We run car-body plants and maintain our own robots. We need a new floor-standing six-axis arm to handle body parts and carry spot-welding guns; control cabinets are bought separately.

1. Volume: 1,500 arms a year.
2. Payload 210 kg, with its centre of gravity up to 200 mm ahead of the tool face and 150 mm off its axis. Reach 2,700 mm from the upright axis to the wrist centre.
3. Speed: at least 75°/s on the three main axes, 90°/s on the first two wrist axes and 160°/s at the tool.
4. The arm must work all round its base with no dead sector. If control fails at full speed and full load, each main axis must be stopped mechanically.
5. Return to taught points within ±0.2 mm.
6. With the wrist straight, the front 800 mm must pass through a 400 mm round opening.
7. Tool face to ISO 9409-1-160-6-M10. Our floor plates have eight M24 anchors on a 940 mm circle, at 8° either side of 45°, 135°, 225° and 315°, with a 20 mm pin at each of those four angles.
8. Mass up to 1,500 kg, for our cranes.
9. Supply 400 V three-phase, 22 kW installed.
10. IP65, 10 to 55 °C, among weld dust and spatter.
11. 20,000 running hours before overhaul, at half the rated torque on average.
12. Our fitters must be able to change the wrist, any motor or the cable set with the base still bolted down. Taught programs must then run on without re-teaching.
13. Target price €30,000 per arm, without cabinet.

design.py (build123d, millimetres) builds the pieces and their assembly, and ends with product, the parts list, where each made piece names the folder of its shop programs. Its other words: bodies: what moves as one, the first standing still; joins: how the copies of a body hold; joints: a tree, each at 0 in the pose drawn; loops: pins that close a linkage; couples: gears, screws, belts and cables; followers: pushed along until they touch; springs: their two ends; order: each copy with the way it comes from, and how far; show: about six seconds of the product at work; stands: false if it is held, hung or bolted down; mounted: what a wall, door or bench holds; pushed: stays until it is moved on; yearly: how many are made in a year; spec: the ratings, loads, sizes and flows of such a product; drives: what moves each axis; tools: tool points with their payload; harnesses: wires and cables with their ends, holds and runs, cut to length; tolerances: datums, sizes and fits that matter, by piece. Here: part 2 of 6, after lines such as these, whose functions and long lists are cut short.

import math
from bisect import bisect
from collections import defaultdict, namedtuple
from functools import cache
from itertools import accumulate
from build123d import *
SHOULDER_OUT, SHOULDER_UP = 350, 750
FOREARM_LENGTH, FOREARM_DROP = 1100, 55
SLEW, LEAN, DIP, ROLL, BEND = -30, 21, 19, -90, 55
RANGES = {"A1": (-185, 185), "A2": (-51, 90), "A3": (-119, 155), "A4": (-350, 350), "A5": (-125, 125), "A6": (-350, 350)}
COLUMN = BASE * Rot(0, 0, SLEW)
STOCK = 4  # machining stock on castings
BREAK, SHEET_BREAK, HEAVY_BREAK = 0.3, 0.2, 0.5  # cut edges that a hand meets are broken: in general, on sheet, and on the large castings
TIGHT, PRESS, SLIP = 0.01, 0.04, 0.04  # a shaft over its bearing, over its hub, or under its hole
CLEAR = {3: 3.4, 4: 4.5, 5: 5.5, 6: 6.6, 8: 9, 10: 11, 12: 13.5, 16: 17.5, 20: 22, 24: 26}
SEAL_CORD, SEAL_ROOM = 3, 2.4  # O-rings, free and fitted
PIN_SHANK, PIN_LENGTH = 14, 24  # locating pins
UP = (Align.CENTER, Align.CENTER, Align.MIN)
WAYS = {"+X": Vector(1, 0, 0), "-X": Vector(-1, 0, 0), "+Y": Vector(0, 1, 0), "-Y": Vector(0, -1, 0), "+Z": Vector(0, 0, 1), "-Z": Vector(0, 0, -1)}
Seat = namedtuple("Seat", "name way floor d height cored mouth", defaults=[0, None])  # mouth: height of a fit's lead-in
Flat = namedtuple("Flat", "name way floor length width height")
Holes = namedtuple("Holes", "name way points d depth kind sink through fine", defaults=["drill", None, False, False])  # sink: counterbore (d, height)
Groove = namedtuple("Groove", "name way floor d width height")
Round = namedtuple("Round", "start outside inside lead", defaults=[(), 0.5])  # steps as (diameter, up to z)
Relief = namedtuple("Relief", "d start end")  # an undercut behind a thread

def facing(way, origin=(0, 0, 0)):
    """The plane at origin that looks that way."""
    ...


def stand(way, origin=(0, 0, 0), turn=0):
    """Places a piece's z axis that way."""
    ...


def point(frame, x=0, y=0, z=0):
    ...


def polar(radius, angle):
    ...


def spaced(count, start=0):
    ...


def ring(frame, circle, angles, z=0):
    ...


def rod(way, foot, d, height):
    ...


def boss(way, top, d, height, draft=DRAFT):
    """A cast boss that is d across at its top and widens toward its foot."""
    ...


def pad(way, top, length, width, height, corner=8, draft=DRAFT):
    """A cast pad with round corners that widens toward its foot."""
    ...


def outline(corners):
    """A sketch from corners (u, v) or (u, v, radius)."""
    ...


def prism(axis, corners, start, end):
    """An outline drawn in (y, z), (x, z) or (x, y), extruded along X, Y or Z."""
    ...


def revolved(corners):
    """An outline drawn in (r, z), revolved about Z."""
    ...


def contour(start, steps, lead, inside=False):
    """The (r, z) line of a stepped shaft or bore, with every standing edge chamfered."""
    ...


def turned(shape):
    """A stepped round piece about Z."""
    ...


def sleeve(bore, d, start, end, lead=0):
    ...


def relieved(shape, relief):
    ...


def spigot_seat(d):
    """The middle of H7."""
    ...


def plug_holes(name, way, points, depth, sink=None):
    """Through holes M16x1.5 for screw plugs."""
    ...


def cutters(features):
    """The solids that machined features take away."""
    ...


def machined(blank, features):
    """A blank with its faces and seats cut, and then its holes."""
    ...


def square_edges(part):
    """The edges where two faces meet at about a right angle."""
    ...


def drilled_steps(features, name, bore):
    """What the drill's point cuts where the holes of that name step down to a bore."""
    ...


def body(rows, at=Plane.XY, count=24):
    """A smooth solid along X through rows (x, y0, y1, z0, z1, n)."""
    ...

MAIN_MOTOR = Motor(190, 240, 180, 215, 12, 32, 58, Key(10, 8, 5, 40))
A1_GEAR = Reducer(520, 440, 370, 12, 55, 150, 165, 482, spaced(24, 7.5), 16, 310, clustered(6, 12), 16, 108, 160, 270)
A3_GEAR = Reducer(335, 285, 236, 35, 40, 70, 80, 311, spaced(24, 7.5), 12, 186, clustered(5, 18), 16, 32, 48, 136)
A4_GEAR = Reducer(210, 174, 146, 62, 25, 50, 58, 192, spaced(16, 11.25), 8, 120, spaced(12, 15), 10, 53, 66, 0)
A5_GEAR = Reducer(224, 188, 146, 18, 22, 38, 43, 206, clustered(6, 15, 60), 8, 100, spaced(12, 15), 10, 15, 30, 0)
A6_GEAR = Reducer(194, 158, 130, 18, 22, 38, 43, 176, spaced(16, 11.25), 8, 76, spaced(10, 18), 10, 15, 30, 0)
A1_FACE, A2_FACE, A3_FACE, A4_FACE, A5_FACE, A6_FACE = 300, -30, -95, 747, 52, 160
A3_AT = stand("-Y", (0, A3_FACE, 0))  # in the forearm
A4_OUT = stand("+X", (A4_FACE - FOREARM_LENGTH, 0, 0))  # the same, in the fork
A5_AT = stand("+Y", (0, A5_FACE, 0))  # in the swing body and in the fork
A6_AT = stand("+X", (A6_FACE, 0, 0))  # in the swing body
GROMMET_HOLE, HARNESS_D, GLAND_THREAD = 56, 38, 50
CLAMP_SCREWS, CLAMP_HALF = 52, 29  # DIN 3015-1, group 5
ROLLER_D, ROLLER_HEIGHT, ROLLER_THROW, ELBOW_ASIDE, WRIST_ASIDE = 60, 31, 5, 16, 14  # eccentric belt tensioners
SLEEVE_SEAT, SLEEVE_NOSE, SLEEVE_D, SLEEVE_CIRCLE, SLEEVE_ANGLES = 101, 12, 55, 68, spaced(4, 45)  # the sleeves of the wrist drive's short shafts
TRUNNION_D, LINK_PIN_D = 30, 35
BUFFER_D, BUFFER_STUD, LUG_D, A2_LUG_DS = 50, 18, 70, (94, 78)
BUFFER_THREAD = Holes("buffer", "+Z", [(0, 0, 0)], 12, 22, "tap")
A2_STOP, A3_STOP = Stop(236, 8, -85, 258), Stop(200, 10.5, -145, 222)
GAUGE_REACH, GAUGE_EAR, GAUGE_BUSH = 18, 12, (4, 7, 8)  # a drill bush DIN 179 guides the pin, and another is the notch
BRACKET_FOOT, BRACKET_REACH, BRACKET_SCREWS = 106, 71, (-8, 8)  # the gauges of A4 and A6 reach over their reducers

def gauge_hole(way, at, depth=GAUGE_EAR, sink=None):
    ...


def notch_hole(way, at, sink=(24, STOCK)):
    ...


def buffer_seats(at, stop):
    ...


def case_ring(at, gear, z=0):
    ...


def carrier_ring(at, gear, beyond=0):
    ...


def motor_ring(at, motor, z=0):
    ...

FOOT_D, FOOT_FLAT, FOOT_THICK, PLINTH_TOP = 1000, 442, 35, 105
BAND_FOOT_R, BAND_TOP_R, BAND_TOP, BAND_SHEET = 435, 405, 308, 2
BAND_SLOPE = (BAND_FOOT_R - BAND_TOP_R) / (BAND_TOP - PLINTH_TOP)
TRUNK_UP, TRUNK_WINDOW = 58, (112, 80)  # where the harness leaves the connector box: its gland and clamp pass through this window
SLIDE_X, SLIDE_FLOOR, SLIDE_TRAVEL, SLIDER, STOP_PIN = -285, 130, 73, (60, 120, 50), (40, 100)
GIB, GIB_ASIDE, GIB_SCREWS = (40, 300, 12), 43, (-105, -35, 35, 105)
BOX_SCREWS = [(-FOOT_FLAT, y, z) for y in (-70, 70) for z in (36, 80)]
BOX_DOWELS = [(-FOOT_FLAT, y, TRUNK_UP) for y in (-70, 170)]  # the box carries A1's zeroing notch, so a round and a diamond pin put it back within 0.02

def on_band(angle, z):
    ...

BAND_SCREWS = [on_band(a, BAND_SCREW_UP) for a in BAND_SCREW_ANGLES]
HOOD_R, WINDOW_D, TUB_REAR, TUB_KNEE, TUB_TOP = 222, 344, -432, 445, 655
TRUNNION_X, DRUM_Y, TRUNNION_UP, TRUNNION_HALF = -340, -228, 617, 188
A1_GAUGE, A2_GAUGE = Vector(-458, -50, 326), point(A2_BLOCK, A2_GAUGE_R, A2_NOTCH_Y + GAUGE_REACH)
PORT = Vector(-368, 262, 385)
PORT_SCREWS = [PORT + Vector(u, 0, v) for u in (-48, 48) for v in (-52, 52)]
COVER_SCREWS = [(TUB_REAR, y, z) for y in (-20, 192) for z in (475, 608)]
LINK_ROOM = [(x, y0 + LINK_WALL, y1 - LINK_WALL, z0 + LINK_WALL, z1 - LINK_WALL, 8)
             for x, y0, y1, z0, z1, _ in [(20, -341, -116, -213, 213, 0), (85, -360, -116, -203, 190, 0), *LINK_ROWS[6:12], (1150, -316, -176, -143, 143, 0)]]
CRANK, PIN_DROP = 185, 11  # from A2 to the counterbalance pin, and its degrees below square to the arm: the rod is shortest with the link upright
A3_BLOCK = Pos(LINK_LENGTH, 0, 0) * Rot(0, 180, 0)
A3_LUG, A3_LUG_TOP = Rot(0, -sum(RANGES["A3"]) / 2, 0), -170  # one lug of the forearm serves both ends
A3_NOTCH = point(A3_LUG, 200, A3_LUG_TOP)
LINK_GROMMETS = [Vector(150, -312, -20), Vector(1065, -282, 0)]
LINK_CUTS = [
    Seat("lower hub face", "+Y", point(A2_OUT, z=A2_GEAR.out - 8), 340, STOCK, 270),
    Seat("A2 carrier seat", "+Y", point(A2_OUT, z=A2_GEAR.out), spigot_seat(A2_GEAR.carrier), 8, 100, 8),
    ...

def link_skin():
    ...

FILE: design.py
@cache
def link_room():
    with BuildPart() as room:
        add(body(LINK_ROOM))
        add([prism("Z", [(0, -195), (110, -376), (0, -376)], -220, 220), prism("Z", [(0, 0), (85, 0), (85, -274), (60, -274), (60, -420), (0, -420)], 0, 220)], mode=Mode.SUBTRACT)
        add([rod("-Y", (0, 0, 0), 330, 420), prism("Y", [(1050, -56, 20), (1170, -110), (1170, 110), (1050, 56, 20)], -420, 0)], mode=Mode.SUBTRACT)
        add([rod("+X", LINK_GROMMETS[0] - Vector(5, 0, 0), GROMMET_HOLE, 30), rod("-X", LINK_GROMMETS[1] + Vector(5, 0, 0), GROMMET_HOLE, 30)])
        add(A3_BLOCK * pad("-Y", (A3_STOP.radius, -222, 0), 110, 150, 40, 20, 15), mode=Mode.SUBTRACT)
    return room.part


def make_link_arm():
    with BuildPart() as link:
        add(link_skin())
        add([link_room(), *(place * cutters([BUFFER_THREAD])[0] for place in buffer_seats(A3_BLOCK, A3_STOP))], mode=Mode.SUBTRACT)
    return machined(link.part, LINK_CUTS)


# ---- Forearm. Rows are x, bottom z, top z, half width, fullness.
ARM_REAR, ARM_NOSE, ARM_SIDE, ARM_WALL, NOSE_D = -165, 630, 85, 13, 246
ARM_ROWS = [(ARM_REAR - STOCK, -287, 177, 84, 8), (-60, -282, 180, 84, 8), (60, -245, 174, 84, 7), (180, -208, 140, 98, 4),
            (300, -193, 92, 128, 2.4), (370, -190, 80, 135, 2), (500, -181, 71, 126, 2), (ARM_NOSE + STOCK, -178, 68, 123, 2)]
BULKHEAD = -44  # its rear face
A3_SEAT_DEPTH, OIL_WALL = 38, 10  # an unbroken wall parts the A3 reducer's oil from the belt room
OIL_WALL_Y = A3_FACE + A3_SEAT_DEPTH + OIL_WALL
MOTOR_PITCH = 160
SHAFT_LINES = [Vector(0, 0, -FOREARM_DROP + s * MOTOR_PITCH) for s in (1, -1, 0)]  # motors of A4, A5 and A6
A3_MOTOR_AT = stand("-Y", (0, ARM_SIDE, 0), 180)
PULLEY_LENGTH = 30
A4_BELT_AT, A5_BELT_AT = BULKHEAD, BULKHEAD - PULLEY_LENGTH
SLEEVE_SEATS = [line + Vector(x + SLEEVE_NOSE, 0, 0) for line, x in zip(SHAFT_LINES, (A4_BELT_AT, A5_BELT_AT))]
ARM_GROMMETS = [Vector(290, -128, 15), Vector(235, 112, 40)]
ARM_CLAMP, ARM_KEEL = Vector(-5, ARM_SIDE, 136), Vector(100, -56, -262)
NOSE_AT = stand("+X", (ARM_NOSE, 0, -FOREARM_DROP))
NOSE_CIRCLE, NOSE_ANGLES, NOSE_PILOT, NOSE_DOWEL = 226, spaced(16, 11.25), 190, 109
HAND_HOLE, HAND_HOLE_D, HAND_HOLE_SEAT = Vector(430, 0, -45), 85, 106
KEEPER_SHEET, KEEPER_SPOTS = 2, [(45, -16), (56, -18)]
ARM_PRINTS = [boss("+Y", HAND_HOLE + Vector(0, 170, 0), 72, 80), boss("+Y", (22, 130, 0), 96, 80)]  # hand hole, and the way of the A3 shaft
PLATE_SCREWS = [(ARM_REAR, s * 71, -FOREARM_DROP + z) for s in (-1, 1) for z in (-180, -140, 140, 180)]
PLATE_DOWELS = [(ARM_REAR, s * 71, -135) for s in (-1, 1)]  # a round and a diamond pin
ARM_DRAINS = Holes("bulkhead drains", "-X", [(BULKHEAD - STOCK, y, -FOREARM_DROP + s * 68) for y in (-38, 47) for s in (-1, 1)], 8, 24, sink=(8, 2))
ARM_HOLD = [Holes("clamping holes", way, [(-70, s * 96, -235), (150, s * 96, -140), (560, s * 127, -FOREARM_DROP)], 8, 45) for way, s in (("-Y", -1), ("+Y", 1))]
ARM_PLUGS = [Holes("sealed plugs", f.way, [(x, y, z) for (x, _, z), y in zip(f.points, skin)], 12, 28, "tap", (12, 3), True, True)
             for f, skin in zip(ARM_HOLD, ((-81, -90, -124), (94, 90, 124)))]  # the clamping holes are tapped last, and closed
ARM_CUTS = [
    Seat("A3 case face", "-Y", (0, A3_FACE, 0), 346, STOCK, 270),
    Seat("A3 case spigot", "-Y", (0, A3_FACE + A3_SEAT_DEPTH, 0), spigot_seat(A3_GEAR.body), A3_SEAT_DEPTH, 265, A3_SEAT_DEPTH),
    Seat("A3 input seal", "-Y", (0, A3_FACE + 46, 0), 62, 8, 0, 8),
    Seat("top of the stop lug", "-Y", point(A3_LUG, A3_STOP.lug_radius, A3_LUG_TOP), LUG_D + 10, STOCK),
    Seat("right grommet face", "-Y", ARM_GROMMETS[0], 90, 12),
    Holes("A3 input way", "-Y", [(0, A3_FACE + 46, 0)], 52, 8),
    Holes("A3 case screws", "-Y", case_ring(A3_AT, A3_GEAR), 12, 29, "tap"),
    notch_hole("-Y", A3_NOTCH, None),
    Holes("right grommet hole", "-Y", ARM_GROMMETS[:1], GROMMET_HOLE, 70),
    Holes("dress pack screw", "-Y", [ARM_KEEL], 12, 24, "tap"),
    Flat("A3 motor face", "+Y", (0, ARM_SIDE, 40), 220, 300, STOCK),
    Seat("A3 motor spigot", "+Y", (0, ARM_SIDE - 5, 0), spigot_seat(MAIN_MOTOR.spigot), 5, 40, 5),
    Seat("left grommet face", "+Y", ARM_GROMMETS[1], 90, 12),
    Seat("hand hole", "+Y", HAND_HOLE + Vector(0, HAND_HOLE_SEAT, 0), HAND_HOLE_D, 30, 70),
    Holes("A3 motor screws", "+Y", motor_ring(A3_MOTOR_AT, MAIN_MOTOR), 12, 22, "tap"),
    Holes("harness clamp screws", "+Y", [ARM_CLAMP + Vector(0, 0, s * CLAMP_SCREWS / 2) for s in (-1, 1)], 6, 16, "tap"),
    Holes("left grommet hole", "+Y", ARM_GROMMETS[1:], GROMMET_HOLE, 70),
    Flat("motor plate face", "-X", (ARM_REAR, 0, -FOREARM_DROP), 200, 490, 8),
    Flat("keeper face", "-X", (BULKHEAD, 5, -FOREARM_DROP), 64, 216, STOCK),
    Seat("bulkhead face", "-X", (BULKHEAD, 0, -FOREARM_DROP), 86, STOCK, 60),
    Seat("A4 tube bearing", "-X", (BULKHEAD + 12, 0, -FOREARM_DROP), 72, 12, 60, 12),
    *[cut for seat, height, depth in zip(SLEEVE_SEATS, (SLEEVE_NOSE + STOCK, STOCK), (21, 35)) for cut in (
        Seat("sleeve flange", "-X", seat, 88, height, 44),
        Seat("sleeve seat", "-X", seat + Vector(depth, 0, 0), SLEEVE_D, depth, 44, depth),
        Holes("sleeve screws", "-X", ring(stand("-X", seat), SLEEVE_CIRCLE, SLEEVE_ANGLES), 5, 12, "tap"))],
    Holes("keeper screws", "-X", [(BULKHEAD, y, s * x - FOREARM_DROP) for s in (1, -1) for x, y in KEEPER_SPOTS], 5, 16, "tap", through=True),
    Holes("tensioner screws", "-X", [(BULKHEAD, ELBOW_ASIDE, s * MOTOR_PITCH / 2 - FOREARM_DROP - ROLLER_THROW) for s in (1, -1)], 8, 16, "tap", through=True),
    Holes("motor plate screws", "-X", PLATE_SCREWS, 8, 18, "tap"),
    Holes("motor plate dowels", "-X", PLATE_DOWELS, 8, PIN_SHANK, "ream"),
    Seat("nose face", "+X", NOSE_AT.position, NOSE_D + 14, STOCK, 175),
    Seat("wrist pilot", "+X", point(NOSE_AT, z=-10), NOSE_PILOT, 10, 175, 10),
    Holes("wrist screws", "+X", ring(NOSE_AT, NOSE_CIRCLE, NOSE_ANGLES), 8, 22, "tap"),
    Holes("carrier dowels", "+X", [point(NOSE_AT, -NOSE_DOWEL)], 8, 16, "ream"),
    ARM_DRAINS,
    *ARM_HOLD,
    *ARM_PLUGS,
]


def forearm_loft(wall):
    return body([(x + (k == len(ARM_ROWS) - 1) * wall - (k == 0) * wall, low + wall, high - wall, wall - half, half - wall, n)
                 for k, (x, low, high, half, n) in enumerate(ARM_ROWS)], Plane.XZ)


@cache
def forearm_skin():
    with BuildPart() as arm:
        add(forearm_loft(0))
        add(boss("-Y", (0, A3_FACE - STOCK, 0), 338, STOCK - A3_FACE, 1.5))
        add(pad("+Y", (0, ARM_SIDE + STOCK, 0), 196, 196, 30, 20))
        add(pad("+Y", ARM_CLAMP + Vector(0, STOCK, -6), 36, 82, ARM_SIDE))
        add([pad("+Y", (-100, 94, -186), 112, 136, 30, 16, 8), pad("+Y", (-104, 110, -170), 76, 84, 20, 34, 8), pad("+Y", (-137, 100, 30), 36, 100, 26, 8, 8)])  # pads for equipment
        add([boss("+Y", (225, 110, -138), 22, 16, 10), pad("-Y", (-150, -93, -170), 20, 130, 16, 9, 20)])  # a boss, and a rib from the A3 boss to the rear corner
        add(pad("-Y", ARM_KEEL + (0, 0, 22), 76, 86, -ARM_KEEL.Y, 16, 3))
        add([boss(way, at + WAYS[way] * STOCK, 76, 80, 4) for way, at in zip(("-Y", "+Y"), ARM_GROMMETS)])
        add(A3_LUG * stand("-Y", (A3_STOP.lug_radius, 0, 0)) * revolved([(0, 0), (48, 0), (45, 100, 10), (LUG_D / 2 + 1, 114, 15), (LUG_D / 2 - 0.5, STOCK - A3_LUG_TOP), (0, STOCK - A3_LUG_TOP)]))
        add(boss("+Y", (0, A3_FACE + A3_SEAT_DEPTH, 0), A3_GEAR.body - 3 * STOCK, 50), mode=Mode.SUBTRACT)
    return arm.part


@cache
def forearm_room():
    """The core: belt room, bulkhead and shaft tunnel, with its prints"""
    axis = Vector(0, 0, -FOREARM_DROP)
    with BuildPart() as room:
        add(forearm_loft(ARM_WALL))
        add(prism("Y", [(ARM_REAR + 26, -300), (ARM_NOSE - 32, -300), (ARM_NOSE - 32, 200), (ARM_REAR + 26, 200)], -150, 150), mode=Mode.INTERSECT)
        add(prism("X", [(-46, -262, 30), (58, -262, 30), (58, 152, 30), (-46, 152, 30)], ARM_REAR - 20, ARM_REAR + 30))
        add([rod("-Y", (0, OIL_WALL_Y, 0), 344, 60), pad("-Y", (0, 56, 15), 190, 220, 40, 20), boss("-Y", HAND_HOLE + Vector(0, HAND_HOLE_SEAT - 6, 0), HAND_HOLE_D + 20, 40)], mode=Mode.SUBTRACT)
        add(prism("Y", [(BULKHEAD - STOCK, -300), (BULKHEAD + 16, -300), (BULKHEAD + 16, 200), (BULKHEAD - STOCK, 200)], -100, 100), mode=Mode.SUBTRACT)
        add([rod("+X", axis + Vector(BULKHEAD - 10, 0, 0), 64, 40), rod("+X", axis + Vector(ARM_NOSE - 40, 0, 0), NOSE_PILOT - 2 * STOCK, 60)])
        add([A3_LUG * pad("+Y", (A3_STOP.lug_radius - 20, -62, 0), 140, 130, 60, 50), *(rod("+X", seat - Vector(STOCK, 0, 0), d, 24) for seat, d in zip(SLEEVE_SEATS, (104, 84)))], mode=Mode.SUBTRACT)
        add(A3_LUG * boss("-Y", (A3_STOP.lug_radius - 5, -125, 0), 28, 140, 4))
        add([rod("+X", line + Vector(ARM_REAR - 20, 0, 0), d, length) for line, d, length in zip([*SHAFT_LINES, axis], (116, 122, 106, 122), (50, 50, 50, 28))])
        add(rod("-Y", (0, OIL_WALL_Y, 0), A3_GEAR.body + 2 * OIL_WALL, 60), mode=Mode.SUBTRACT)
        add([*ARM_PRINTS, *(rod("+X", seat - Vector(20, 0, 0), 47, 60) for seat in SLEEVE_SEATS)])
    return room.part


def make_forearm():
    with BuildPart() as arm:
        add(forearm_skin())
        add(forearm_room(), mode=Mode.SUBTRACT)
    return machined(arm.part, ARM_CUTS)


# ---- Wrist housing, about z from the forearm's nose
HOUSING_LENGTH, HOUSING_SCREW_SEAT, HOUSING_PILOT_R = A4_FACE - ARM_NOSE, 60, (NOSE_PILOT - 3 * SLIP) / 2
HOUSING_PLUG = Vector(NOSE_D / 2 - 6, 0, 36)
A4_BRACKET, HOUSING_FRONT_R = HOUSING_LENGTH - 11, BRACKET_FOOT + 1
HOUSING_CUTS = [
    Holes("A4 case screws", "+Z", case_ring(Pos(0, 0, HOUSING_LENGTH), A4_GEAR), 8, 23, "tap"),
    Holes("wrist screws", "+Z", ring(Pos(), NOSE_CIRCLE, NOSE_ANGLES, HOUSING_SCREW_SEAT), CLEAR[8], HOUSING_SCREW_SEAT, sink=(16, HOUSING_LENGTH - HOUSING_SCREW_SEAT)),
    plug_holes("inspection plug", "+X", [HOUSING_PLUG], 36, (30, 8)),
    Flat("gauge bracket seat", "+Y", (0, BRACKET_FOOT, A4_BRACKET + 4), 44, 36, 6),
    Holes("bracket screws", "+Y", [(x, BRACKET_FOOT, A4_BRACKET) for x in BRACKET_SCREWS], 6, 15, "tap"),
    Holes("dowel", "-Z", [(-NOSE_DOWEL, 0, 0)], 8.03, 12, "ream"),
]
HOUSING_OUTSIDE = [(HOUSING_PILOT_R - 1, -8), (HOUSING_PILOT_R, -7), (HOUSING_PILOT_R, 0), (NOSE_D / 2 - 1, 0), (NOSE_D / 2, 1), (NOSE_D / 2, 60),
                   (HOUSING_FRONT_R, 92), (HOUSING_FRONT_R, HOUSING_LENGTH - 1), (HOUSING_FRONT_R - 1, HOUSING_LENGTH)]
HOUSING_INSIDE = contour(-8, [(166, HOUSING_LENGTH - A4_GEAR.back - 2), (spigot_seat(A4_GEAR.body), HOUSING_LENGTH)], 1, True)


def make_wrist_housing():
    return machined(revolved(HOUSING_OUTSIDE + HOUSING_INSIDE[::-1]), HOUSING_CUTS)


# ---- Wrist fork, about the wrist centre
BEVEL_APEX = -208  # where the shafts turn into the cheeks
CHEEK_INNER, CHEEK_FLOOR, CHEEK_RIM, COVER_TOP = A5_FACE + A5_GEAR.out, SLEEVE_SEAT + SLEEVE_NOSE, 128, 165
CHEEK_FRONT_R, CHEEK_REAR_R, POCKET_R = 74, 72, 58
NECK_FACE = A4_FACE + A4_GEAR.out - FOREARM_LENGTH
SIDE_SLEEVE_D, SIDE_SLEEVE_CIRCLE, NECK_SLEEVE_D, PILOT_D = 90, 101, 94, 62
SWING_SIDE, CROTCH = -78, 106
COVER_SPOTS = [*[polar(CHEEK_FRONT_R - 7, a) for a in (-75, -25, 25, 75)], *[(BEVEL_APEX + polar(CHEEK_REAR_R - 7, a)[0], polar(CHEEK_REAR_R - 7, a)[1]) for a in (100, 153, 207, 260)],
               *[(x, s * 66) for x in (-60, -140) for s in (-1, 1)]]
A5_GAUGE = Vector(94, -111, 0)
A4_NOTCH = Vector(ARM_NOSE + A4_BRACKET + BRACKET_REACH - FOREARM_LENGTH, 0, BRACKET_FOOT + GAUGE_EAR - GAUGE_REACH)
FORK_HOLD = [Holes("clamping holes", way, [(-150, y, s * CHEEK_FRONT_R) for y in (-74, 82)], 8, CHEEK_FRONT_R + 1) for way, s in (("+Z", 1), ("-Z", -1))]
A5_BUFFERS = [Rot(turn, 0, 0) * Rot(0, -RANGES["A5"][1] - 2, 0) * stand("-Z", (105, 0, CROTCH)) for turn in spaced(2)]
A5_BUFFER_THREAD = Holes("A5 buffer", "+Z", [(0, 0, 0)], 6, 10, "tap")
FORK_CUTS = [
    Seat("neck face", "-X", (NECK_FACE, 0, 0), 180, STOCK + 3, 80),
    Seat("neck sleeve seat", "-X", (BEVEL_APEX - 56, 0, 0), NECK_SLEEVE_D, BEVEL_APEX - 56 - NECK_FACE, 80, BEVEL_APEX - 56 - NECK_FACE),
    Holes("A4 carrier screws", "-X", carrier_ring(A4_OUT, A4_GEAR), 10, 25, "tap"),
    *[Flat("cover face", way, (BEVEL_APEX / 2, s * CHEEK_RIM, 0), 370, 160, STOCK) for way, s in (("+Y", 1), ("-Y", -1))],
    *[Holes("cover screws", way, [(x, s * CHEEK_RIM, z) for x, z in COVER_SPOTS], 5, 12, "tap") for way, s in (("+Y", 1), ("-Y", -1))],
    *[Holes("tensioner screw", way, [point(stand(way), BEVEL_APEX / 2 - ROLLER_THROW, WRIST_ASIDE, CHEEK_FLOOR - 1)], 8, 17, "tap", (42, 4)) for way in ("+Y", "-Y")],
    Seat("side sleeve flange", "+Y", (BEVEL_APEX, SLEEVE_SEAT, 0), 113, 13, 78),
    Seat("side sleeve seat", "+Y", (BEVEL_APEX, 44, 0), SIDE_SLEEVE_D, SLEEVE_SEAT - 44, 78, SLEEVE_SEAT - 44),
    Seat("pilot bush seat", "+Y", (0, CHEEK_INNER - STOCK - 1, 0), PILOT_D, 24, 44, CHEEK_FLOOR - CHEEK_INNER + STOCK + 1),
    Holes("side sleeve screws", "+Y", ring(stand("+Y", (BEVEL_APEX, SLEEVE_SEAT, 0)), SIDE_SLEEVE_CIRCLE, SLEEVE_ANGLES), 5, 12, "tap"),
    Holes("A5 carrier screws", "+Y", carrier_ring(A5_AT, A5_GEAR, 9), CLEAR[10], 14, sink=(17, 10)),
    *[cut for x, y in ((BEVEL_APEX, -44), (0, SWING_SIDE - 1)) for cut in (
        Seat("sleeve flange", "-Y", (x, -SLEEVE_SEAT, 0), 82, 13, 44),
        Seat("sleeve seat", "-Y", (x, y, 0), SLEEVE_D, SLEEVE_SEAT + y, 44, SLEEVE_SEAT + y),
        Holes("sleeve screws", "-Y", ring(stand("-Y", (x, -SLEEVE_SEAT, 0)), SLEEVE_CIRCLE, SLEEVE_ANGLES), 5, 12, "tap"))],
    *[Flat("A5 carrier face", way, Vector(0, CHEEK_INNER - 14, 0) - WAYS[way], 160, 28, 70) for way in ("+Z", "-Z")],
    plug_holes("gear room plugs", "+Z", [(BEVEL_APEX, 0, CHEEK_REAR_R - 4)], 24, (26, 6)),  # A4 turns it up to fill and down to drain
    gauge_hole("-Y", A5_GAUGE, 15, (24, 2)),
    notch_hole("+Z", A4_NOTCH, (36, 2)),
    *FORK_HOLD,
]


def cheek_outline(front, rear):
    """Two circles and their tangents."""
    lean = math.degrees(math.asin((front - rear) / -BEVEL_APEX))
    a, b = Vector(polar(front, 90 + lean)), Vector(polar(rear, 90 + lean)) + Vector(BEVEL_APEX, 0)
    with BuildSketch() as sketch:
        with BuildLine():
            ThreePointArc((a.X, -a.Y), (front, 0), a)
            Line(a, b)
            ThreePointArc(b, (BEVEL_APEX - rear, 0), (b.X, -b.Y))
            Line((b.X, -b.Y), (a.X, -a.Y))
        make_face()
    return sketch.sketch


@cache
def fork_casting():
    swept = prism("X", [(-CHEEK_INNER - 1, -300), (CHEEK_INNER + 1, -300), (CHEEK_INNER + 1, CROTCH, 45), (-CHEEK_INNER - 1, CROTCH, 66)], -300, 400)
    with BuildPart() as crotch:
        add(Rot(0, -RANGES["A5"][1] - 2, 0) * swept)
        add(prism("Y", [(-400, 0), (200, 0), (200, 200), (-400, 200)], -110, 110), mode=Mode.INTERSECT)
        mirror(about=Plane.XY)
    with BuildPart() as fork:
        extrude(Plane.XZ * cheek_outline(CHEEK_FRONT_R, CHEEK_REAR_R), CHEEK_RIM + STOCK, both=True)
        add(stand("+X") * revolved([(0, NECK_FACE - STOCK), (74, NECK_FACE - STOCK), (74, NECK_FACE + 30, 20), (66, BEVEL_APEX), (0, BEVEL_APEX)]))
        add(crotch.part, mode=Mode.SUBTRACT)
        add([rod("+Y", (0, CHEEK_INNER - STOCK, 0), 134, 8), boss("+Y", (0, SWING_SIDE - 2, 0), 92, 18, 10), pad("-Y", A5_GAUGE - (12, 2, 0), 52, 30, 17, 14, 0)])
        add(Pos(A4_NOTCH) * prism("Y", [(-5, -30), (-9, -10), (-9, 2), (10, 2), (40, -36)], -11, 11))
        for way in ("+Y", "-Y"):
            extrude(facing(way).offset(CHEEK_FLOOR) * cheek_outline(POCKET_R + 2, POCKET_R), 30, dir=WAYS[way], mode=Mode.SUBTRACT)
            add(boss(way, point(stand(way), BEVEL_APEX / 2 - ROLLER_THROW, WRIST_ASIDE, CHEEK_FLOOR + 2), 40, 3))
        add(stand("+Y", (BEVEL_APEX, 0, 0)) * revolved([(0, -120), (23, -120), (23, -47), (46, -47, 8), (46, 47), (41, 47), (41, 120), (0, 120)]), mode=Mode.SUBTRACT)
        add([rod("-X", (BEVEL_APEX, 0, 0), 89, 100), rod("-Y", (0, 120, 0), 46, 240)], mode=Mode.SUBTRACT)
    return fork.part


def make_wrist_fork():
    with BuildPart() as fork:
        add(machined(fork_casting(), FORK_CUTS))
        add([place * cutters([A5_BUFFER_THREAD])[0] for place in A5_BUFFERS], mode=Mode.SUBTRACT)
    return fork.part


# ---- Fork cover, on z = 0
COVER_HEIGHT, COVER_SEAT = COVER_TOP - CHEEK_RIM, 7
FORK_COVER_CUTS = [
    Flat("joint face", "-Z", (BEVEL_APEX / 2, 0, 0), 380, 170, 3),
    Holes("cover screws", "+Z", [(*p, COVER_SEAT) for p in COVER_SPOTS], CLEAR[5], COVER_SEAT, sink=(15, 26)),
    plug_holes("inspection plug", "+Z", [(-30, 0, COVER_HEIGHT - 3)], 10, (26, 4)),
]


@cache
def fork_cover_skin():
    with BuildPart() as cover:
        loft([Plane.XY.offset(z) * cheek_outline(CHEEK_FRONT_R - inset, CHEEK_REAR_R - inset) for z, inset in ((-3, 0), (8, 1.8), (20, 6), (30, 17), (35, 31), (COVER_HEIGHT, 48))])
    return cover.part


@cache
def fork_cover_room():
    with BuildPart() as room:
        loft([Plane.XY.offset(z) * cheek_outline(r + 2, r) for z, r in ((-4, POCKET_R - 2), (16, POCKET_R - 5), (25, POCKET_R - 14))], ruled=True)
    return room.part


def make_fork_cover():
    return machined(fork_cover_skin() - fork_cover_room(), FORK_COVER_CUTS)


# ---- Swing body, about the wrist centre
SWING_R, SWING_NECK_R = 97, 91
SUPPORT_SEAT = 22  # for the support bearing and the seal outside it
A6_NOTCH_X = A6_FACE + A6_GEAR.out + 0.5
A6_BRACKET = Vector(A6_NOTCH_X - BRACKET_REACH, -BRACKET_FOOT, 0)
SWING_CUTS = [
    Seat("A6 case face", "+X", (A6_FACE, 0, 0), 210, STOCK, 145),
    Seat("A6 case spigot", "+X", (A6_FACE - 20, 0, 0), spigot_seat(A6_GEAR.body), 20, 76, 20),
    Seat("sleeve flange", "+X", (SLEEVE_SEAT, 0, 0), 84, A6_FACE - 20 - SLEEVE_SEAT, 44),
    Seat("sleeve seat", "+X", (46, 0, 0), SLEEVE_D, SLEEVE_SEAT - 46, 44, SLEEVE_SEAT - 46),
    Holes("A6 case screws", "+X", case_ring(A6_AT, A6_GEAR), 8, 21, "tap"),
    Holes("sleeve screws", "+X", ring(stand("+X", (SLEEVE_SEAT, 0, 0)), SLEEVE_CIRCLE, SLEEVE_ANGLES), 5, 12, "tap"),
    Seat("A5 case face", "+Y", (0, A5_FACE, 0), A5_GEAR.flange + 6, 42, 175),
    Seat("A5 case spigot", "+Y", (0, A5_FACE - 20, 0), spigot_seat(A5_GEAR.body), 20, 90, 20),
    Holes("A5 case screws", "+Y", case_ring(A5_AT, A5_GEAR), 8, 21, "tap"),
    Seat("support bearing face", "-Y", (0, SWING_SIDE, 0), 130, 16, 66),
    Seat("support bearing seat", "-Y", (0, SWING_SIDE + SUPPORT_SEAT, 0), 80 - 2 * TIGHT, SUPPORT_SEAT, 66, SUPPORT_SEAT),
    Flat("gauge bracket seat", "-Y", A6_BRACKET, 40, 48, STOCK),
    Holes("bracket screws", "-Y", [A6_BRACKET + (0, 0, z) for z in BRACKET_SCREWS], 6, 15, "tap"),
    notch_hole("-Y", A5_GAUGE + (0, GAUGE_REACH, 0)),
    *[plug_holes("gear room plugs", way, [(0, -14, s * (SWING_R - 5))], 40, (26, 6)) for way, s in (("+Z", 1), ("-Z", -1))],
]


@cache
def swing_casting():
    rim, cored, face = A5_GEAR.flange / 2, A5_GEAR.body / 2 - STOCK, A5_FACE + STOCK
    with BuildPart() as swing:
        add(stand("+Y") * revolved([(0, SWING_SIDE - STOCK), (SWING_R, SWING_SIDE - STOCK, 52), (SWING_R, 4, 8), (rim, 18, 8), (rim, face), (0, face)]))
        add(stand("+X") * revolved([(0, 10), (60, 10), (SWING_NECK_R, 60, 40), (SWING_NECK_R, A6_FACE - 34), (99, A6_FACE - 28), (99, A6_FACE + STOCK), (0, A6_FACE + STOCK)]))
        add([pad("-Y", A6_BRACKET - (0, STOCK, 0), 24, 32, 26, 5), boss("-Y", A5_GAUGE + (0, GAUGE_REACH - STOCK, 0), 18, 12, 10)])
        add(stand("+Y") * revolved([(0, -100), (35, -100), (35, -50), (54, -44, 10), (54, A5_FACE - 16), (cored, A5_FACE - 16), (cored, face + 1), (rim - 1, face + 1), (rim - 1, 100), (0, 100)]), mode=Mode.SUBTRACT)
        add(stand("+X") * revolved([(0, 30), (23, 30), (23, SLEEVE_SEAT + STOCK), (39, SLEEVE_SEAT + STOCK), (39, A6_FACE - 16), (75, A6_FACE - 16), (75, 170), (0, 170)]), mode=Mode.SUBTRACT)
    return swing.part


def make_swing_body():
    return machined(swing_casting(), SWING_CUTS)


# ---- Connector box on the base's rear: a centre panel between two lids
BOX_WIDTH, BOX_LOW, BOX_HIGH, BOX_DEPTH, BOX_WALL, BOX_DRAFT = 520, 12, 160, 148, 6, 1.5
BOX_MID, BOX_RIM = (BOX_LOW + BOX_HIGH) / 2, -FOOT_FLAT - BOX_DEPTH
BOX_FLOOR = -FOOT_FLAT - 8
PANEL_WIDTH, LID_WIDTH, LID_SHEET = 236, 140, 3
LID_YS = [s * (BOX_WIDTH - LID_WIDTH) / 2 for s in (-1, 1)]
GASKET_SHEET, GASKET_FITTED, BOX_BAR, BOX_BAR_Y = 2, 1.6, 22, (PANEL_WIDTH + BOX_WIDTH - 2 * LID_WIDTH) / 4  # a bar lies under each joint of the lids
LID_EDGE = (BOX_HIGH - BOX_LOW) / 2 - 8
BOARD_SIZE, BOARD_HOLES, BOARD_Y, BOARD_POST = (160, 96), [(u * 75, v * 43) for u in (-1, 1) for v in (-1, 1)], -166, 10
GAUGE_POST = Vector(A1_GAUGE.X, A1_GAUGE.Y, BOX_HIGH - 6)
GAUGE_POST_HEIGHT = A1_GAUGE.Z - GAUGE_REACH - GAUGE_POST.Z
EARTH_STUD = Vector(BOX_FLOOR - BOARD_POST, 98, 128)
BOARD_AT = stand("-X", (BOX_FLOOR - BOARD_POST, BOARD_Y, BOX_MID))
# The cable set's gland sits in a plate of its own on the box's back, and its first clamp on a bracket under the same two screws
GLAND_PLATE, GLAND_SPOTS, GLAND_SEAL_D = (104, 72, 8), [(s * 42, 0) for s in (-1, 1)], 62
GLAND_PLATE_AT = stand("+X", (-FOOT_FLAT, 0, TRUNK_UP))
GLAND_SCREWS = [point(GLAND_PLATE_AT, *p) for p in GLAND_SPOTS]
GLAND_HOLE = Holes("cable gland", "+Z", [(0, 0, GLAND_PLATE[2])], GLAND_THREAD, GLAND_PLATE[2], "tap", through=True, fine=True)
TONGUE_SHEET, TONGUE_WIDTH, TONGUE_LENGTH, TONGUE_NOTCH, TONGUE_EARS, TONGUE_CLAMP = 5, 102, 82, (66, 40), 12, 65
TONGUE_HOLES = Holes("clamp screws", "+Z", [(TONGUE_CLAMP, s * CLAMP_SCREWS / 2, -CLAMP_HALF) for s in (-1, 1)], 6, TONGUE_SHEET, "tap", through=True)


def lid_spots(width):
    return [(u * (width / 2 - 14), v * LID_EDGE) for u in (-1, 1) for v in (-1, 1)]


LID_SCREWS = [(BOX_RIM, y + u, BOX_MID + v) for y, width in ((0, PANEL_WIDTH), *[(y, LID_WIDTH) for y in LID_YS]) for u, v in lid_spots(width)]
BOX_CUTS = [
    Flat("back", "+X", (-FOOT_FLAT, 0, BOX_MID), BOX_WIDTH + 20, 170, 3),
    Flat("rim", "-X", (BOX_RIM, 0, BOX_MID), BOX_WIDTH + 20, 170, 3),
    Seat("O-ring recess", "+X", point(GLAND_PLATE_AT, z=-SEAL_ROOM), GLAND_SEAL_D, SEAL_ROOM),
    Holes("cable way", "+X", [GLAND_PLATE_AT.position], GLAND_THREAD + 2, 9),
    Holes("gland plate screws", "+X", GLAND_SCREWS, 8, 14, "tap"),
    Holes("dowels", "+X", BOX_DOWELS, 8.02, PIN_LENGTH - PIN_SHANK + 0.5, "ream"),
    plug_holes("vent", "+X", [(-FOOT_FLAT, 220, 130)], 9),
    Holes("box screws", "+X", BOX_SCREWS, CLEAR[8], 9),
    Holes("lid screws", "-X", LID_SCREWS, 6, 14, "tap"),
    Holes("gauge post", "+Z", [GAUGE_POST], 12, 18, "tap", (28, 5), True),
    Holes("earth stud", "-X", [EARTH_STUD], 6, 12, "tap"),
    Holes("board screws", "-X", [point(BOARD_AT, *p) for p in BOARD_HOLES], 3, 8, "tap"),
]


def box_block(back, wall=0):
    less = 2 * (BOX_DEPTH + 6) * math.tan(math.radians(BOX_DRAFT)) + 2 * wall
    return pad("+X", (back, 0, BOX_MID), BOX_WIDTH - less, BOX_HIGH - BOX_LOW - less, BOX_DEPTH + 6, 8, BOX_DRAFT)

@cache
def box_skin():
    """The joints of the lids run on over its roof as seams."""
    seam = Rot(0, BOX_DRAFT, 0) * prism("X", [(-4, 1.2), (0, -1.2), (4, 1.2)], -5, BOX_DEPTH + 10)
    with BuildPart() as box:
        add(box_block(3 - FOOT_FLAT))
        add([Pos(BOX_RIM - 3, s * BOX_BAR_Y, BOX_HIGH) * seam for s in (-1, 1)], mode=Mode.SUBTRACT)
    return box.part


@cache
def box_room():
    with BuildPart() as room:
        add(box_block(BOX_FLOOR, BOX_WALL))
        add([pad("-X", (x - 3, y, z + math.copysign(5, z - BOX_MID)), 13, 22, BOX_DEPTH, 6, 1.2) for x, y, z in LID_SCREWS], mode=Mode.SUBTRACT)
        add([pad("-X", (BOX_RIM - 4, s * BOX_BAR_Y, BOX_MID), BOX_BAR, BOX_HIGH, 12, 2, 1.2) for s in (-1, 1)], mode=Mode.SUBTRACT)
        add(pad("-X", GAUGE_POST - Vector(11, 0, 5), 22, 26, 40), mode=Mode.SUBTRACT)
        add([boss("-X", EARTH_STUD, 14, BOARD_POST + 1, 5), *(boss("-X", point(BOARD_AT, *p), 7, BOARD_POST + 1, 5) for p in BOARD_HOLES)], mode=Mode.SUBTRACT)
        add([boss("-X", Vector(p) - (24, 0, 0), 17, 17) for p in GLAND_SCREWS + BOX_DOWELS], mode=Mode.SUBTRACT)  # these holes stay blind
    return room.part


def make_connector_box():
    return machined(box_skin() - box_room(), BOX_CUTS)


def gland_plate_blank():
    with BuildPart() as plate:
        with BuildSketch():
            RectangleRounded(*GLAND_PLATE[:2], 12)
            with Locations(*GLAND_SPOTS):
                Circle(CLEAR[8] / 2, mode=Mode.SUBTRACT)
        extrude(amount=GLAND_PLATE[2])
    return plate.part


def make_gland_plate():
    return machined(gland_plate_blank(), [GLAND_HOLE])


def make_clamp_bracket():
    """A tongue under the harness, which runs along x, with an ear bent up on each side of the gland."""
    t, top, (notch, deep) = TONGUE_SHEET, -CLAMP_HALF, TONGUE_NOTCH
    with BuildPart() as bracket:
        add(prism("Y", [(0, TONGUE_EARS), (0, top - t, 2 * t), (TONGUE_LENGTH, top - t), (TONGUE_LENGTH, top), (t, top, t), (t, TONGUE_EARS)], -TONGUE_WIDTH / 2, TONGUE_WIDTH / 2))
        add(prism("Z", [(-1, -notch / 2), (deep, -notch / 2, 6), (deep, notch / 2, 6), (-1, notch / 2)], top - t, TONGUE_EARS), mode=Mode.SUBTRACT)
        add([rod("+X", (0, *p), CLEAR[8], t) for p in GLAND_SPOTS], mode=Mode.SUBTRACT)
    return machined(bracket.part, [TONGUE_HOLES])


GASKET_WINDOWS = [(0, 2 * BOX_BAR_Y - BOX_BAR), *[(y, LID_WIDTH - 20) for y in LID_YS]]  # middle, width
GASKET_CLEAR, GASKET_CORNERS = 2 * LID_EDGE - 14, (12, 4)


def make_lid_gasket():
    with BuildPart() as gasket:
        with BuildSketch():
            RectangleRounded(BOX_WIDTH, BOX_HIGH - BOX_LOW, GASKET_CORNERS[0])
            for middle, width in GASKET_WINDOWS:
                with Locations((middle, 0)):
                    RectangleRounded(width, GASKET_CLEAR, GASKET_CORNERS[1], mode=Mode.SUBTRACT)
            with Locations(*[(y, z - BOX_MID) for _, y, z in LID_SCREWS]):
                Circle(CLEAR[6] / 2, mode=Mode.SUBTRACT)
        extrude(amount=GASKET_SHEET)
    return gasket.part


# ---- Sheet pieces
BAND_FOOT, BAND_GAP, BAND_HOLE = PLINTH_TOP + 0.5, 0.2, 7.5  # the gap between the halves, in degrees
SEAM, SEAM_SPOTS, STRAP = on_band(0.5, 250), [(-35, 5), (35, 5)], (90, 25, 6)  # a strap on one edge of each half laps under the other
SEAM_SCREWS, STRAP_AT = [SEAM * Pos(*p) for p in SEAM_SPOTS], SEAM * Pos(0, 0, -BAND_SHEET - STRAP[2] - 0.2)
STRAP_HOLES = Holes("seam screws", "+Z", [(*p, STRAP[2]) for p in SEAM_SPOTS], 6, STRAP[2], "tap", through=True)
COVER_SHEET, COVER_BEND, COVER_SPAN, COVER_HIGH, COVER_DROPS = 1.5, 11, (-34, 235.5), 622, (130, 82)
COVER_WING, COVER_WING_BEND, COVER_WING_FOOT, COVER_NOTCH = 36, 80, 12, 14  # the wing wraps the hood's corner; under it the cover clears the port's pad
PORT_SHEET, PLUG_HOLE = 3, 70
POWER_SOCKET_SPOTS, POWER_WINDOW = [(u * 16, v * 65) for u in (-1, 1) for v in (-1, 1)], (35, 112)  # bulkhead housing, size 24 B
POWER_SOCKET_SCREWS = Holes("socket screws", "+Z", [(*p, LID_SHEET) for p in POWER_SOCKET_SPOTS], 4, LID_SHEET, "tap", through=True)
DATA_SOCKET_SPOTS = [(u * 14, v * 14) for u in (-1, 1) for v in (-1, 1)]
SOCKET_FLANGE = 7


def flat_bar(size):
    with BuildPart() as bar:
        Box(*size, align=UP)
    return bar.part


def make_band_strap():
    return machined(flat_bar(STRAP), [STRAP_HOLES])


def make_base_band():
    """One half of the black cone round A1. The halves come off sideways."""
    outside = [Vector(BAND_FOOT_R - BAND_SLOPE * (z - PLINTH_TOP), z) for z in (BAND_FOOT, BAND_TOP)]
    inside = [p - Vector(1, BAND_SLOPE).normalized() * BAND_SHEET for p in outside[::-1]]
    with BuildPart() as band:
        with BuildSketch(Rot(0, 0, BAND_GAP / 2) * Plane.XZ.location) as strip:
            add(outline([(p.X, p.Y) for p in outside + inside]))
            chamfer(strip.vertices().sort_by(Axis.Y)[-2:], SHEET_BREAK)  # its upper edge lies open
        revolve(axis=Axis.Z, revolution_arc=180 - BAND_GAP)
        add([place * rod("+Z", (0, 0, -5), BAND_HOLE, 10) for place in BAND_SCREWS[:3] + SEAM_SCREWS], mode=Mode.SUBTRACT)
    return band.part


COVER_AT = Plane((TUB_REAR - COVER_SHEET, 0, TUB_KNEE), x_dir=(0, 1, 0), z_dir=(1, 0, 0)).location


def make_column_cover():
    """The grey cover behind the A1 motor; its lower bend starts at y = 0."""
    (left, right), high, notch = COVER_SPAN, COVER_HIGH - TUB_KNEE, COVER_SPAN[1] - COVER_NOTCH
    knee, corner = Axis((0, 0, 2 * COVER_SHEET), (-1, 0, 0)), Axis((right, 0, 2 * COVER_SHEET), (0, -1, 0))
    with BuildPart() as cover:
        add(prism("Z", [(left, 0), (notch, 0), (notch, COVER_WING_FOOT, 3), (right, COVER_WING_FOOT), (right, high), (left, high, 5)], 0, COVER_SHEET))
        revolve(cover.faces().sort_by(Axis.Y)[0], knee, COVER_BEND)
        revolve(cover.faces().sort_by(Axis.X)[-1], corner, COVER_WING_BEND)
        add(prism("Z", [(left, 0), (left, -COVER_DROPS[0], 5), (notch, -COVER_DROPS[1], 5), (notch, 0)], 0, COVER_SHEET).rotate(knee, COVER_BEND))
        add(prism("Z", [(right, COVER_WING_FOOT), (right + COVER_WING, COVER_WING_FOOT, 5), (right + COVER_WING, high, 5), (right, high)], 0, COVER_SHEET).rotate(corner, COVER_WING_BEND))
        chamfer([e for e in square_edges(cover.part) if not math.isclose(e.length, COVER_SHEET)], SHEET_BREAK)  # the blank is deburred on both sides
        with Locations(*[(y, z - TUB_KNEE) for _, y, z in COVER_SCREWS]):
            Hole(7 / 2)
    return cover.part


def lid(width, height, spots, thick=LID_SHEET, holes=(), window=None):
    with BuildPart() as plate:
        with BuildSketch():
            RectangleRounded(width, height, 10)
            for d, places in [(7, spots), *holes]:
                with Locations(*places):
                    Circle(d / 2, mode=Mode.SUBTRACT)
            if window:
                RectangleRounded(*window, 3, mode=Mode.SUBTRACT)
        extrude(amount=thick)
    return plate.part


def make_port_plate():
    return lid(120, 134, [(p.X - PORT.X, p.Z - PORT.Z) for p in PORT_SCREWS], PORT_SHEET, [(PLUG_HOLE, [(0, 0)])])


def make_centre_panel():
    return lid(PANEL_WIDTH, BOX_HIGH - BOX_LOW, lid_spots(PANEL_WIDTH), holes=[(PLUG_HOLE, [(0, 0)])])


def power_lid_blank():
    return lid(LID_WIDTH, BOX_HIGH - BOX_LOW, lid_spots(LID_WIDTH), window=POWER_WINDOW)


def make_power_lid():
    return machined(power_lid_blank(), [POWER_SOCKET_SCREWS])


def make_data_lid():
    return lid(LID_WIDTH, BOX_HIGH - BOX_LOW, lid_spots(LID_WIDTH), holes=[(5, DATA_SOCKET_SPOTS), (25, [(0, 0)])])


# ---- A1 end stop
STOP_PIN_HOLE = Holes("stop pin", "+Z", [(0, 0, SLIDER[2])], STOP_PIN[0], SLIDER[2], "ream")
GIB_HOLES = Holes("screws", "+Z", [(0, y, GIB[2]) for y in GIB_SCREWS], CLEAR[10], GIB[2])
DOG_THICK, DOG_GRIP, DOG_WIDTH, DOG_REACH, DOG_ARC = 35, 19, 50, 330, 29
DOG_SPOTS = [p for p in case_ring(Pos(), A1_GEAR, DOG_GRIP) if p.X > polar(A1_GEAR.case_circle / 2, DOG_ARC)[0]]
DOG_HOLES = Holes("screws", "+Z", DOG_SPOTS, CLEAR[16], DOG_GRIP, sink=(26, DOG_THICK - DOG_GRIP))


def make_trailing_stop():
    return machined(flat_bar(SLIDER), [STOP_PIN_HOLE])


def make_stop_gib():
    return machined(flat_bar(GIB), [GIB_HOLES])


def stop_dog_blank():
    """A segment with a finger. It lies under the A1 reducer's flange, on four of its screws."""
    with BuildPart() as dog:
        with BuildSketch() as sketch:
            Circle(A1_GEAR.flange / 2)
            add(outline([(0, 0), polar(400, -DOG_ARC), polar(400, DOG_ARC)]), mode=Mode.INTERSECT)
            with Locations((DOG_REACH - 60, 0)):
                RectangleRounded(120, DOG_WIDTH, 6)
            Circle(A1_GEAR.body / 2 + 2, mode=Mode.SUBTRACT)
            fillet(sketch.vertices().filter_by_position(Axis.X, 0, A1_GEAR.flange / 2), 4)
        extrude(amount=DOG_THICK)
    return dog.part


def make_stop_dog():
    return machined(stop_dog_blank(), [DOG_HOLES])


# ---- Resolver board
BOARD_THICK = 1.6
DATA_PINS = ("+24V", "GND", "TX+", "TX-", "RX+", "RX-")


def resolver_nets(axis):
    return "EXC+", "EXC-", f"SIN{axis}+", f"SIN{axis}-", f"COS{axis}+", f"COS{axis}-", f"TEMP{axis}", "GND", "SCREEN"


def make_resolver_board():
    with BuildPart() as board:
        with BuildSketch():
            Rectangle(*BOARD_SIZE)
            with Locations(*BOARD_HOLES):
                Circle(3.2 / 2, mode=Mode.SUBTRACT)
        extrude(amount=BOARD_THICK)
    return board.part


# ---- Counterbalance: z runs from the trunnion to the pin in the link arm
PIN_RISE = Vector(SHOULDER_OUT - TRUNNION_X, SHOULDER_UP - TRUNNION_UP) + Vector(polar(CRANK, 180 + PIN_DROP - LEAN))
ROD_REACH, DRUM_TILT = PIN_RISE.length, math.degrees(math.atan2(PIN_RISE.Y, PIN_RISE.X))
DRUM = COLUMN * Pos(TRUNNION_X, DRUM_Y, TRUNNION_UP) * Rot(0, -DRUM_TILT, 0) * stand("+X")
ROD = DRUM * Pos(0, 0, ROD_REACH)
DRUM_D, DRUM_WALL, DRUM_REAR, DRUM_FRONT, END_PLATE, DRUM_SUNK = 324, 5, -170, 350, 20, 3
TIE_SPOTS = [(150, 90), (-150, 90), (-150, -90), (150, -90)]
TIE_ENDS, TIE_THREAD = (DRUM_REAR - END_PLATE - 18, DRUM_FRONT + END_PLATE), 30
CAP_D, CAP_SHEET, CAP_SPOTS = 290, 3, [polar(132, a) for a in spaced(4, 45)]
REAR_PLATE_BLANK, FRONT_PLATE_BLANK = (230, 208), (46, 186)  # the hole, and where the slanting edges meet
RING_WIDTH, RING_BORE, RING_PILOT = 50, DRUM_D + 0.1, 35
# The drum hides an oil cylinder and four gas accumulators
# It is pinned in empty and filled to 160 bar with the rod in, which stores 0.2 l of oil. The rod then pulls 30 kN, and 37 kN with the link level: 6600 N m at 200 bar.
# As a real gas the nitrogen stays under 287 bar in a full stroke at full speed and 55 C; a burst disc guards the 330 bar vessels.
CYLINDER_BORE, BARREL_D, ROD_D, PISTON_SEAT, PISTON_LENGTH, HEAD_D, HEAD_THICK, GALLERY_D = 63, 75, 40, -505, 36, 250, 50, 52
BARREL = Round(-350, [(BARREL_D, 6)], [(CYLINDER_BORE, 6)], 1.5)
CYLINDER_HEAD = Round(0, [(HEAD_D, HEAD_THICK)], [(BARREL_D + 0.1, 6), (GALLERY_D, 27), (ROD_D + 0.2, HEAD_THICK - 5), (50.15, HEAD_THICK)])
CYLINDER_SCREWS, FRONT_PORTS = [polar(60, a) for a in spaced(4, 45)], {"filling valve": (-70, 0), "pressure gauge": (0, 70), "burst disc": (70, 0)}
OIL_WAY_D, EXPANDER, EXPANDER_SEAT = 8, (10, 11), 13  # an expander plug's sleeve rests on the step while its ball is driven in
CYLINDER_CUTS = [
    *[Holes(name, way, [WAYS[way] * HEAD_D / 2 + (0, 0, 20)], d, depth) for way in ("+X", "-X", "+Y", "-Y")
      for name, d, depth in (("plug seat", EXPANDER[0], EXPANDER_SEAT), ("oil way", OIL_WAY_D, (HEAD_D - GALLERY_D) / 2 + 2))],
    Holes("accumulators", "-Z", ring(Pos(), 194, spaced(4)), 22, 15, "tap", fine=True),
    *[Holes(name, "+Z", [(*p, HEAD_THICK)], 12, 24, "tap", fine=True) for name, p in FRONT_PORTS.items()],
    Holes("cylinder screws", "+Z", [(*p, HEAD_THICK) for p in CYLINDER_SCREWS], 8, 18, "tap"),
]
PISTON = Round(-PISTON_LENGTH, [(CYLINDER_BORE - 0.1, 0)], [(24.1, -4), (24 + 2 * SEAL_ROOM, 0)])
ROD_GROOVE, PISTON_GROOVE = Relief(ROD_D + 10, 31, 39), Relief(CYLINDER_BORE - 10, -20, -12)  # seal housings ISO 5597
PISTON_ROD = Round(PISTON_SEAT - PISTON_LENGTH - 28, [(24, PISTON_SEAT), (ROD_D, -100), (24, -60)], lead=1.5)
ROD_THREADS = [(PISTON_ROD.start, PISTON_SEAT - PISTON_LENGTH + 8), (-60, -96)]
ROD_RELIEF = Relief(19.6, -100, -94)
GUIDE_BUSH = Round(-END_PLATE - 4, [(50.08, 0), (70, 12)], [(ROD_D + 0.2, 5), (50, 12)])  # pressed in, it leaves 0.09 round the chromed rod; its flange stops the eye if the link pin is out
TRUNNION_PIN = Round(-57, [(TRUNNION_D - SLIP, -31), (TRUNNION_D + 2 * TIGHT, 0), (64, 5)])
LINK_PIN = Round(-150, [(LINK_PIN_D - SLIP, -56), (LINK_PIN_D + PRESS, 0), (50, 5)])
PULLER_THREAD = Holes("puller thread", "+Z", [(0, 0, 5)], 10, 15, "tap")
EYE_THICK, EYE_R = 50, 44
EYE_BEARING, TRUNNION_BEARING = (LINK_PIN_D, 62, 36), (TRUNNION_D, 37, 24)  # the first slides onto its hardened pin, and the needles of the second run on theirs
TUBE_GROOVE = Groove("tube groove", "+Z", (0, 0, END_PLATE - DRUM_SUNK), DRUM_D + 0.6, DRUM_WALL + 2, DRUM_SUNK)
REAR_PLATE_CUTS = [Holes("cap screws", "-Z", [(*p, 0) for p in CAP_SPOTS], 8, END_PLATE, "tap", through=True), Holes("tie rods", "-Z", [(*p, 0) for p in TIE_SPOTS], CLEAR[16], END_PLATE), TUBE_GROOVE]
FRONT_PLATE_CUTS = [Holes("cylinder screws", "-Z", [(*p, 0) for p in CYLINDER_SCREWS], CLEAR[8], END_PLATE), Holes("tie rods", "+Z", [(*p, END_PLATE) for p in TIE_SPOTS], 16, END_PLATE, "tap", through=True),
                    TUBE_GROOVE, Seat("guide bush seat", "+Z", (0, 0, -0.5), 50, END_PLATE + 0.5, 44, END_PLATE + 0.5),
                    Holes("ways of the fittings", "-Z", [(x, -y, 0) for x, y in FRONT_PORTS.values()], 20, END_PLATE), Holes("breather", "-Z", [(0, 140, 0)], 8, END_PLATE)]
RING_HOLD = Holes("clamping holes", "+Z", [(u * 171, v * 50, RING_WIDTH / 2) for u in (-1, 1) for v in (-1, 1)], 8, RING_WIDTH)
RING_CUTS = [Seat("bore", "+Z", (0, 0, -RING_WIDTH / 2 - 0.5), RING_BORE, RING_WIDTH + 0.5, RING_BORE - 6, RING_WIDTH + 0.5),
             Holes("tie rods", "+Z", [(*p, RING_WIDTH / 2) for p in TIE_SPOTS], 18, RING_WIDTH), RING_HOLD,
             *[Holes("pilot hole", way, [WAYS[way] * TRUNNION_HALF], RING_PILOT, TRUNNION_HALF - 160) for way in ("+X", "-X")]]
RING_SEATS = [Holes("trunnion bearing", way, [WAYS[way] * TRUNNION_HALF], TRUNNION_BEARING[1], TRUNNION_BEARING[2] + 1, "ream") for way in ("+X", "-X")]  # they stop short of the tube
EYE_CUTS = [Seat("bearing seat", "+Z", (0, 0, -EYE_THICK / 2 - 0.5), EYE_BEARING[1], EYE_THICK + 0.5, 0, EYE_THICK + 0.5), Holes("rod thread", "-X", [(-100, 0, 0)], 24, 46, "tap")]


def make_drum_tube():
    return sleeve(DRUM_D - 2 * DRUM_WALL, DRUM_D, DRUM_REAR - DRUM_SUNK, DRUM_FRONT + DRUM_SUNK)


def end_plate_blank(hole, peak):
    x, y = TIE_SPOTS[0]
    with BuildPart() as plate:
        add(prism("Z", [(x + 22, y + 14, 22), (0, peak, 165), (-x - 22, y + 14, 22), (-x - 22, -y - 14, 22), (0, -peak, 165), (x + 22, -y - 14, 22)], 0, END_PLATE))
        Hole(hole / 2)
    return plate.part


def make_drum_rear_plate():
    return machined(end_plate_blank(*REAR_PLATE_BLANK), REAR_PLATE_CUTS)


def make_drum_front_plate():
    return machined(end_plate_blank(*FRONT_PLATE_BLANK), FRONT_PLATE_CUTS)


def make_drum_cap():
    with BuildPart() as cap:
        Cylinder(CAP_D / 2, CAP_SHEET, align=UP)
        with Locations(*CAP_SPOTS):
            Hole(CLEAR[8] / 2)
    return cap.part


def trunnion_ring_blank():
    with BuildPart() as band:
        with BuildSketch():
            Circle(RING_BORE / 2 + 13)
            add(outline([(u * x, v * y, 10) for u, v in ((1, 1), (-1, 1), (-1, -1), (1, -1)) for x, y in [(TRUNNION_HALF, 45), (168, 110)][::u * v]]))
            Circle(RING_BORE / 2 - 2, mode=Mode.SUBTRACT)
        extrude(amount=RING_WIDTH / 2, both=True)
    return band.part


def make_trunnion_ring():
    with BuildPart() as band:
        add(machined(trunnion_ring_blank(), RING_CUTS + RING_SEATS))
        add(drilled_steps(RING_SEATS, "trunnion bearing", RING_PILOT), mode=Mode.SUBTRACT)
    return band.part


def rod_eye_blank():
    with BuildPart() as eye:
        with BuildSketch() as sketch:
            Circle(EYE_R)
            with Locations((-50, 0)):
                RectangleRounded(100, 50, 3)
            fillet(sketch.vertices().filter_by_position(Axis.X, -45, -25), 20)
        extrude(amount=EYE_THICK / 2, both=True)
    return eye.part


def make_rod_eye():
    return machined(rod_eye_blank(), EYE_CUTS)


def make_cylinder_barrel():
    return turned(BARREL)


def make_cylinder_head():
    with BuildPart() as head:
        add(machined(turned(CYLINDER_HEAD), CYLINDER_CUTS))
        add(rod("+Z", (0, 0, ROD_GROOVE.start), ROD_GROOVE.d, ROD_GROOVE.end - ROD_GROOVE.start), mode=Mode.SUBTRACT)
        add(drilled_steps(CYLINDER_CUTS, "plug seat", OIL_WAY_D), mode=Mode.SUBTRACT)
    return head.part


def make_piston():
    return relieved(PISTON, PISTON_GROOVE)


def make_piston_rod():
    return relieved(PISTON_ROD, ROD_RELIEF)


def make_guide_bush():
    return turned(GUIDE_BUSH)


def make_tie_rod():
    return turned(Round(TIE_ENDS[0], [(16, TIE_ENDS[1])], lead=1))


def make_trunnion_pin():
    return machined(turned(TRUNNION_PIN), [PULLER_THREAD])


def make_link_pin():
    return machined(turned(LINK_PIN), [PULLER_THREAD])
